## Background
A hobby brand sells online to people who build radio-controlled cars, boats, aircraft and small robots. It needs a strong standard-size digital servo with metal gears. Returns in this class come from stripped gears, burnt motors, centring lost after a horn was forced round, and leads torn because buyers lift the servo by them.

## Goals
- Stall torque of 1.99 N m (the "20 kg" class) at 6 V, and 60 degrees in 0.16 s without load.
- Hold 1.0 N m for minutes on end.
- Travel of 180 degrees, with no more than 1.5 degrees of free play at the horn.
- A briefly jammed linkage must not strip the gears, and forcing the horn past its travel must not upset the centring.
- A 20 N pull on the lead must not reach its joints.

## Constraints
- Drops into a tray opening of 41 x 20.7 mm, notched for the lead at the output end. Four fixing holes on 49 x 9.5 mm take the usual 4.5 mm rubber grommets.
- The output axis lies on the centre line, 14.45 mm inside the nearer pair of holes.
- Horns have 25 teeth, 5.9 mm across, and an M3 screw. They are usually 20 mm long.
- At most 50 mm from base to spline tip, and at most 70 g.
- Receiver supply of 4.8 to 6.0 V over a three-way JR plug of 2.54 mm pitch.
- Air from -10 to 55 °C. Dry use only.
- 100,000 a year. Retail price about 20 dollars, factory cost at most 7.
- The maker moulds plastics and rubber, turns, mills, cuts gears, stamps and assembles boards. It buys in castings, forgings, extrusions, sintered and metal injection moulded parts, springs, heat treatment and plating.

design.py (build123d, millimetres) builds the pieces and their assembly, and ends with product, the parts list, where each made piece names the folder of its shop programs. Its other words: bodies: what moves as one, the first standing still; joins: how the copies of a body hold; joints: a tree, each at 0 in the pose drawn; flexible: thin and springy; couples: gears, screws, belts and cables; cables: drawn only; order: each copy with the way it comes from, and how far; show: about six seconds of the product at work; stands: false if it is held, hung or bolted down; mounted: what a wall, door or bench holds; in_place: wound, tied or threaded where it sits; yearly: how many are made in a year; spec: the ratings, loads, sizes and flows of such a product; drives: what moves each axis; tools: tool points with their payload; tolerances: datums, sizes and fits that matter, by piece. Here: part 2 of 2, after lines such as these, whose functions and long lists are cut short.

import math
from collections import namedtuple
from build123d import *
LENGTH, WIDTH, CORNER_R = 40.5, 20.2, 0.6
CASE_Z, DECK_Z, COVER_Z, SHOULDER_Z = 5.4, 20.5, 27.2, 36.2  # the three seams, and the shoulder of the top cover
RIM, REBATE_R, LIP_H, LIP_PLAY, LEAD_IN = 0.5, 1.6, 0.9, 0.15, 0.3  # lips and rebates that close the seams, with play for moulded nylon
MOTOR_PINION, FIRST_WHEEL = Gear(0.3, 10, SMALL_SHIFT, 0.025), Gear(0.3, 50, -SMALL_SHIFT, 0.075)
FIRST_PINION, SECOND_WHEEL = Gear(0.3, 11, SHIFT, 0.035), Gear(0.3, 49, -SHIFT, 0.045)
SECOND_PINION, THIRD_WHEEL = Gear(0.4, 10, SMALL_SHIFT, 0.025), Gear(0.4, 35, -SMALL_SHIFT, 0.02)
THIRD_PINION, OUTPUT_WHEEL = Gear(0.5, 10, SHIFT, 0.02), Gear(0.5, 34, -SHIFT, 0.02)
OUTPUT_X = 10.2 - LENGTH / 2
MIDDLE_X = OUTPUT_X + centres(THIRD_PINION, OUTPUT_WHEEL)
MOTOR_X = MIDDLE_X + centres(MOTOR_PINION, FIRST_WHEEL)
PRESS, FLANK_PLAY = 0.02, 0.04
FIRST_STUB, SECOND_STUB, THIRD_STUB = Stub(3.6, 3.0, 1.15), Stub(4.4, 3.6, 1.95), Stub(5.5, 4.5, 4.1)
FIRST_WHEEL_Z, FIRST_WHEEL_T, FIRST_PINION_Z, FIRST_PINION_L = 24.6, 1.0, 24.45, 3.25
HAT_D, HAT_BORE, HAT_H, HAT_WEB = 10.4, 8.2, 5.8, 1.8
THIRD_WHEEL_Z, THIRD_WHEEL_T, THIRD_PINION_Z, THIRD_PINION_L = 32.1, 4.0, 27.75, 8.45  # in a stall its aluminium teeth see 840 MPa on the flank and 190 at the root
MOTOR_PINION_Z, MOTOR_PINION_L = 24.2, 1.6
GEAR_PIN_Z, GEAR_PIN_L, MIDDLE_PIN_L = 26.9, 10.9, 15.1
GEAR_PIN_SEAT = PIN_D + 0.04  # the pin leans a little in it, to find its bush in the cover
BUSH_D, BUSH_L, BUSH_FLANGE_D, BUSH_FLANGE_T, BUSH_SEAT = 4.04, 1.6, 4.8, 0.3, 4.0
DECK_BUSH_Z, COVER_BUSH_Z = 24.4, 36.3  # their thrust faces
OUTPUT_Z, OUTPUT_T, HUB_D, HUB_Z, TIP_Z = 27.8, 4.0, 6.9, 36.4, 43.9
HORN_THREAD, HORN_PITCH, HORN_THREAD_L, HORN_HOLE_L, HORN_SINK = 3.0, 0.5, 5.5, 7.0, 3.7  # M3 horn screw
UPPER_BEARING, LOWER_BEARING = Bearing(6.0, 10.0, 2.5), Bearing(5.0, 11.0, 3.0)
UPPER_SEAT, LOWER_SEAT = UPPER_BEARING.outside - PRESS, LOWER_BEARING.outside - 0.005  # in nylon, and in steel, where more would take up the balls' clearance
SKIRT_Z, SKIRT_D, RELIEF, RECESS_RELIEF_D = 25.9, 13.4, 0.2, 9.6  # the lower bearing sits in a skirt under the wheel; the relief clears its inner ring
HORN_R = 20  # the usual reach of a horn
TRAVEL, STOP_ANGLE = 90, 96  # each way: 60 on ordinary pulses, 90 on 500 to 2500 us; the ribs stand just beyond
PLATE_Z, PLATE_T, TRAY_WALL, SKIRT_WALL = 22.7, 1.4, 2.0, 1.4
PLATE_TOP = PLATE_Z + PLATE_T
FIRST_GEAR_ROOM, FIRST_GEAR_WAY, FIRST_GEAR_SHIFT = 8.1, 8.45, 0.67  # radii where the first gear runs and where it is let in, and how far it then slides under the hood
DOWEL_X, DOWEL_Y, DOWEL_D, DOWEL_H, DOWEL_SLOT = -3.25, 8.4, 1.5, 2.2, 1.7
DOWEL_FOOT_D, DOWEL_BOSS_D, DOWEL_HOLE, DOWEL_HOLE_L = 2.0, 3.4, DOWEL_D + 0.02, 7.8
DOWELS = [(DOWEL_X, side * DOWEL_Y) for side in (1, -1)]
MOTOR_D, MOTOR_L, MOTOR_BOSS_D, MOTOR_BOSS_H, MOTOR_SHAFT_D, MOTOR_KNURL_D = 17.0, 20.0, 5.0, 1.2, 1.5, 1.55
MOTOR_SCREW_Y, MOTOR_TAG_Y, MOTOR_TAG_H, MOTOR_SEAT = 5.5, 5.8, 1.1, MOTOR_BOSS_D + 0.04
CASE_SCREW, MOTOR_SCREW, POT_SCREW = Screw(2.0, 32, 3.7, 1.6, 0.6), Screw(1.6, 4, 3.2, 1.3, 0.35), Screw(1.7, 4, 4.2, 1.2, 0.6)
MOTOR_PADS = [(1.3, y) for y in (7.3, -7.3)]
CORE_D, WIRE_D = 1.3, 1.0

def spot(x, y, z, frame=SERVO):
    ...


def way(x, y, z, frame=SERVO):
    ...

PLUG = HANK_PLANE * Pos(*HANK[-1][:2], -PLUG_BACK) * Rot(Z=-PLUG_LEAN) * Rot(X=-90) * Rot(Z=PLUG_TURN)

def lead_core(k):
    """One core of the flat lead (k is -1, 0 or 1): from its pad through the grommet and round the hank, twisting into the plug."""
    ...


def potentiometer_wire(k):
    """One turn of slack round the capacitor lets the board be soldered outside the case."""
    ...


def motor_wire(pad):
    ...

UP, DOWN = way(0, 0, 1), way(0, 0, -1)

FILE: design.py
MOTOR = "brushed DC motor 17 x 20, iron core, knurled 1.5 mm shaft, 6 V, 19500 rpm, stall 12.5 mN m at 4.6 A"
POTENTIOMETER = "servo potentiometer 11 mm, 5k linear, 220 deg, 2.5 mm shaft with one flat"
SERVO_PLUG = "JR servo plug, 3 ways, 2.54 pitch, 3 A"
MR106, B685 = "ball bearing MR106, open, 6 x 10 x 2.5", "ball bearing 685, open, 5 x 11 x 3"
NYLON = {"material": "PA6-GF30", "finish": "#2b2b2d plastic"}
WHEEL = {"material": "aluminium 7075-T6", "finish": "#5c5a55 anodised aluminium"}
PINION = {"material": "case-hardening steel 16MnCr5", "finish": "blackened steel"}
PIN = {"material": "bearing steel 100Cr6", "finish": "steel"}


def screw_piece(name, screw, grams, own_thread=True):
    thread = {"male": True, "d": screw.d, "pitch": -screw.pitch if own_thread else screw.pitch, "from": [0, 0, 0], "to": [0, 0, -screw.length]}
    return {"bought": name, "material": "bolt steel 23MnB4", "finish": "blackened steel", "grams": grams, "threads": [thread]}


def axle(name, body, x, z):
    return {"name": name, "type": "hinge", "on": "case", "moves": body, "at": spot(x, 0, z), "axis": UP}


def mesh(follows, drive, pinion, wheel, between):
    return {"follows": follows, "drive": drive, "ratio": -wheel.teeth / pinion.teeth, "between": between}


def concentric(d, z):
    """The tooth tips that centre a wheel on its pinion."""
    return {"general": "ISO 2768-fH", "features": [{"at": [d / 2, 0, z], "position": 0.02}]}


def seat(x, y, z, d, under, over):
    """A moulded post or hole whose steel is corrected after the first shots, to the closest band that the nylon holds."""
    return {"at": [x + d / 2, y, z], "size": [under, over], "position": 0.11}


def on_dowels(d, *seats):
    """Seats that are placed from the seam and the two dowels."""
    z = COVER_Z + DOWEL_H / 2
    return {"datums": [[0, WIDTH / 2 - RIM, COVER_Z], *[[x + d / 2, y, z] for x, y in DOWELS]], "features": [seat(*DOWELS[0], z, d, -0.035, 0.035), *seats]}


def put(*copies, side=UP, travel=15):
    return {"put": list(copies), "from": side, "travel": travel}


def group(name, first, *steps):
    return {"group": name, "steps": [{"put": first}, *steps]}


product = {
    "name": "Digital metal-gear servo, standard size, 20 kg cm",
    "yearly": 100000,
    "pieces": {
        "Gear deck": {"folder": "gear_deck", **NYLON},
        "Top cover": {"folder": "top_cover", **NYLON},
        "Bottom cover": {"folder": "bottom_cover", **NYLON},
        "Middle case": {"folder": "middle_case", "material": "aluminium 6063-T6", "finish": "#e0202e anodised aluminium"},
        "Label": {"folder": "label", "material": "PET", "finish": "#f0482c plastic"},
        "Grommet": {"folder": "grommet", "material": "rubber NBR", "finish": "black rubber"},
        "Motor pinion": {"folder": "motor_pinion", "material": "brass C360", "finish": "brass"},
        "First wheel": {"folder": "first_wheel", **WHEEL},
        "Second wheel": {"folder": "second_wheel", **WHEEL},
        "Third wheel": {"folder": "third_wheel", **WHEEL},
        "First pinion": {"folder": "first_pinion", **PINION},
        "Second pinion": {"folder": "second_pinion", **PINION},
        "Third pinion": {"folder": "third_pinion", **PINION},
        "Output gear": {"folder": "output_gear", "material": "case-hardening steel 16MnCr5", "finish": "nickel",
                        "threads": [{"male": False, "d": HORN_THREAD, "pitch": HORN_PITCH, "from": [0, 0, TIP_Z - OUTPUT_Z], "to": [0, 0, TIP_Z - OUTPUT_Z - HORN_THREAD_L]}]},
        "Gear pin": {"folder": "gear_pin", **PIN},
        "Middle pin": {"folder": "middle_pin", **PIN},
        "Bush": {"folder": "bush", "material": "brass C360", "finish": "brass"},
        "Potentiometer insert": {"folder": "potentiometer_insert", "material": "acetal (POM)", "finish": "white plastic"},
        "Control board": {"folder": "control_board", "material": "FR4", "finish": "red plastic"},
        "Motor": {"bought": MOTOR, "material": "steel DC01", "finish": "zinc steel", "grams": 21,
                  "threads": [{"male": False, "d": MOTOR_SCREW.d, "pitch": MOTOR_SCREW.pitch, "from": [0, y, 0], "to": [0, y, -MOTOR_SCREW.length]} for y in (MOTOR_SCREW_Y, -MOTOR_SCREW_Y)]},
        "Motor shaft": {"bought": MOTOR, "material": "stainless steel 420", "finish": "steel", "grams": 0.3},
        "Potentiometer": {"bought": POTENTIOMETER, "material": "PBT-GF30", "finish": "#2c5a3c plastic", "grams": 1.2},
        "Potentiometer shaft": {"bought": POTENTIOMETER, "material": "brass C360", "finish": "brass", "grams": 0.6},
        "Upper bearing inner ring": {"bought": MR106, "material": "bearing steel 100Cr6", "finish": "steel", "grams": 0.2},
        "Upper bearing outer ring": {"bought": MR106, "material": "bearing steel 100Cr6", "finish": "steel", "grams": 0.45},
        "Lower bearing inner ring": {"bought": B685, "material": "bearing steel 100Cr6", "finish": "steel", "grams": 0.35},
        "Lower bearing outer ring": {"bought": B685, "material": "bearing steel 100Cr6", "finish": "steel", "grams": 0.8},
        "Case screw": screw_piece("thread-forming screw for plastics 2 x 32, pan head, cross recess", CASE_SCREW, 0.75),
        "Motor screw": screw_piece("pan head screw M1.6 x 4, cross recess, with locking patch", MOTOR_SCREW, 0.12, own_thread=False),
        "Potentiometer screw": screw_piece("thread-forming screw for plastics 1.7 x 4, washer head, cross recess", POT_SCREW, 0.18),
        "Plug housing": {"bought": SERVO_PLUG, "material": "PA6", "finish": "#2b2b2d plastic", "grams": 0.3},
        "Plug contact": {"bought": SERVO_PLUG, "material": "phosphor bronze", "finish": "gold", "grams": 0.08},
        "Twist tie": {"bought": "twist tie, gold foil on wire", "material": "PET", "finish": "gold", "grams": 0.1, "flexible": True},
    },
    "bodies": {
        "case": ["Gear deck-1"],
        "output": ["Output gear-1", "Upper bearing inner ring-1", "Lower bearing outer ring-1", "Potentiometer insert-1", "Potentiometer shaft-1"],
        "third gear": ["Third pinion-1", "Third wheel-1"],
        "second gear": ["Second pinion-1", "Second wheel-1"],
        "first gear": ["First pinion-1", "First wheel-1"],
        "rotor": ["Motor shaft-1", "Motor pinion-1"],
    },
    # The bearings' rings are light push fits. The two pins are slip fits at both ends, shut in between the deck and the cover
    "joins": [
        ["Bush-1", "Gear deck-1", "press"], ["Bush-2", "Top cover-1", "press"], ["Bush-3", "Top cover-1", "press"],
        ["Motor pinion-1", "Motor shaft-1", "press"], ["First pinion-1", "First wheel-1", "press"], ["Second pinion-1", "Second wheel-1", "press"], ["Third pinion-1", "Third wheel-1", "press"],
        ["Potentiometer insert-1", "Output gear-1", "press"], ["Potentiometer shaft-1", "Potentiometer insert-1", "press"],
        ["Upper bearing outer ring-1", "Top cover-1", "press"], ["Upper bearing inner ring-1", "Output gear-1", "press"],
        ["Lower bearing outer ring-1", "Output gear-1", "press"], ["Lower bearing inner ring-1", "Gear deck-1", "press"],
        ["Label-1", "Top cover-1", "glue"],
    ],
    "joints": [
        {**axle("output", "output", OUTPUT_X, HUB_Z), "range": [-TRAVEL, TRAVEL]},
        axle("third gear", "third gear", MIDDLE_X, THIRD_WHEEL_Z),
        axle("second gear", "second gear", MOTOR_X, THIRD_WHEEL_Z),
        axle("first gear", "first gear", MIDDLE_X, FIRST_WHEEL_Z),
        axle("rotor", "rotor", MOTOR_X, PLATE_Z),
    ],
    "couples": [
        mesh("third gear", "output", THIRD_PINION, OUTPUT_WHEEL, ["Third pinion-1", "Output gear-1"]),
        mesh("second gear", "third gear", SECOND_PINION, THIRD_WHEEL, ["Second pinion-1", "Third wheel-1"]),
        mesh("first gear", "second gear", FIRST_PINION, SECOND_WHEEL, ["First pinion-1", "Second wheel-1"]),
        mesh("rotor", "first gear", MOTOR_PINION, FIRST_WHEEL, ["Motor pinion-1", "First wheel-1"]),
    ],
    # Behind lead and bridge the motor stalls at 11.6 mN m on 6 V and 9.2 on 4.8 V: x 265 x 0.7 for the greased train = 2.15 and 1.7 N m.
    "drives": [{"joint": "output", "by": ["Motor-1", "Motor shaft-1"], "rated": 1.0, "peak": 1.99, "speed": 375, "brake": False}],
    # The load hangs on a horn, which is an accessory and is left off
    "tools": [{"on": "Output gear-1", "at": spot(OUTPUT_X, HORN_R, TIP_Z), "payload_kg": 5}],
    # Rails: VBAT, 4.8 to 6 V, 2.1 A at work and 4.3 A for the moments of a stall, from the receiver over the red and brown cores to J1; +3V3, 10 mA, from U2.
    # Motor: H-bridge Q1 to Q4 on VBAT, over two wires from J3 and J4. Potentiometer: +3V3, ground and the converter input of U1, over three wires from J2.
    # Motor temperature: thermistor RT1, on the board beside the can and the cradle, to a second converter input.
    # Command pulse: orange core to J1, then the timer input of U1. There is no brake and no stop button: taking away the supply stops it.
    "cables": [
        *[{"d": CORE_D, "finish": colour, "through": lead_core(k)} for k, colour in ((-1, "#5a2a22 plastic"), (0, "#e02a24 plastic"), (1, "#ff9a2a plastic"))],
        *[{"d": WIRE_D, "finish": colour, "through": potentiometer_wire(k)} for k, colour in ((-1, "black plastic"), (0, "white plastic"), (1, "red plastic"))],
        *[{"d": WIRE_D, "finish": colour, "through": motor_wire(pad)} for pad, colour in zip(MOTOR_PADS, ("red plastic", "black plastic"))],
    ],
    "order": [
        {"put": ["Gear deck-1"]},
        put("Bush-1", "Gear pin-1"),
        group("motor", ["Motor-1", "Motor shaft-1"], put("Motor pinion-1", travel=5)),
        put("@motor", side=DOWN),
        put("Motor screw-1", "Motor screw-2"),
        put("Potentiometer-1", "Potentiometer shaft-1", side=DOWN, travel=18),
        put("Potentiometer screw-1", "Potentiometer screw-2", side=DOWN),
        # The motor's can is smeared with heat-sink paste before the cradle slides over it
        put("Middle case-1", side=DOWN, travel=22),
        # The lead comes with its plug on; it is threaded through the grommet and soldered before the board goes in
        put("Control board-1", side=DOWN, travel=8),
        put("Grommet-1", side=DOWN, travel=8),
        # Both pins, the gears' bores and all teeth get PTFE gear grease (NLGI 2, 0.3 g in all) as each gear goes in
        group("first gear", ["First wheel-1"], put("First pinion-1", travel=5)),
        {"put": ["@first gear"], "path": [[FIRST_GEAR_SHIFT * v for v in way(-1, 0, 0)], [15 * v for v in UP]]},
        put("Middle pin-1", travel=10),
        group("second gear", ["Second wheel-1"], put("Second pinion-1", travel=5)),
        put("@second gear"),
        # The potentiometer's flat is turned to the same side as the insert's; the post finds its bearing before the shaft meets the insert
        group("output", ["Output gear-1"], put("Potentiometer insert-1", side=DOWN, travel=8),
              put("Lower bearing inner ring-1", "Lower bearing outer ring-1", side=DOWN, travel=8)),
        put("@output"),
        group("third gear", ["Third pinion-1"], put("Third wheel-1", travel=6)),
        put("@third gear", travel=24),
        put("Upper bearing inner ring-1", "Upper bearing outer ring-1", travel=10),
        group("top cover", ["Top cover-1"], put("Bush-2", "Bush-3", side=DOWN)),
        put("@top cover", travel=20),
        put("Bottom cover-1", side=DOWN, travel=8),
        put("Case screw-1", "Case screw-2", "Case screw-3", "Case screw-4", side=DOWN, travel=36),
        put("Label-1", travel=8),
        put("Plug housing-1", "Plug contact-1", "Plug contact-2", "Plug contact-3", side=way(0, 0, 1, PLUG)),
        {"put": ["Twist tie-1"], "in_place": "wound"},
    ],
    "tolerances": {
        "Gear deck": on_dowels(DOWEL_D, seat(OUTPUT_X, 0, SKIRT_Z + 1, LOWER_BEARING.bore, -0.04, 0.04), seat(MIDDLE_X, 0, PLATE_TOP - 0.5, BUSH_SEAT, -0.08, 0.03),
                               seat(MOTOR_X, 0, PLATE_TOP - 0.5, MOTOR_SEAT, -0.04, 0.04), seat(MOTOR_X, 0, GEAR_PIN_Z + 1, GEAR_PIN_SEAT, -0.03, 0.04)),
        "Top cover": on_dowels(DOWEL_HOLE, seat(OUTPUT_X, 0, HUB_Z + 1, UPPER_SEAT, -0.07, 0.03), *[seat(x, 0, COVER_BUSH_Z + 1, BUSH_SEAT, -0.08, 0.03) for x in (MIDDLE_X, MOTOR_X)]),
        "Output gear": {"features": [{"at": [0, 0, SKIRT_Z + 1 - OUTPUT_Z], "d": LOWER_SEAT, "size": "H5"}, {"at": [0, 0, HUB_Z + 1 - OUTPUT_Z], "d": UPPER_BEARING.bore, "size": "js5"}]},
        "Motor pinion": {"features": [{"at": [0, 0, MOTOR_PINION_L / 2], "d": MOTOR_SHAFT_D, "size": "H9"}]},
        "First pinion": concentric(FIRST_STUB.d, FIRST_STUB.length / 2),
        "First wheel": concentric(FIRST_STUB.d - PRESS, FIRST_WHEEL_T / 2),
        "Second pinion": concentric(SECOND_STUB.d, SECOND_STUB.length / 2),
        "Second wheel": concentric(SECOND_STUB.d - PRESS, HAT_H - HAT_WEB / 2),
        "Third pinion": concentric(THIRD_STUB.d, THIRD_STUB.length / 2),
        "Third wheel": concentric(THIRD_STUB.d - PRESS, THIRD_WHEEL_T / 2),
    },
    "show": [{"move": {"output": angle}, "seconds": seconds} for angle, seconds in ((60, 1), (-60, 1.2), (TRAVEL, 1.3), (-TRAVEL, 1.5), (0, 1))],
    "stands": False,
    "mounted": ["Top cover-1"],
    "spec": {"grams": 62, "volts": 6, "celsius": [-10, 55], "loads": [{"joint": "output", "newton_metres": 1.99}], "mates": [["Output gear-1", "M3"]]},
}
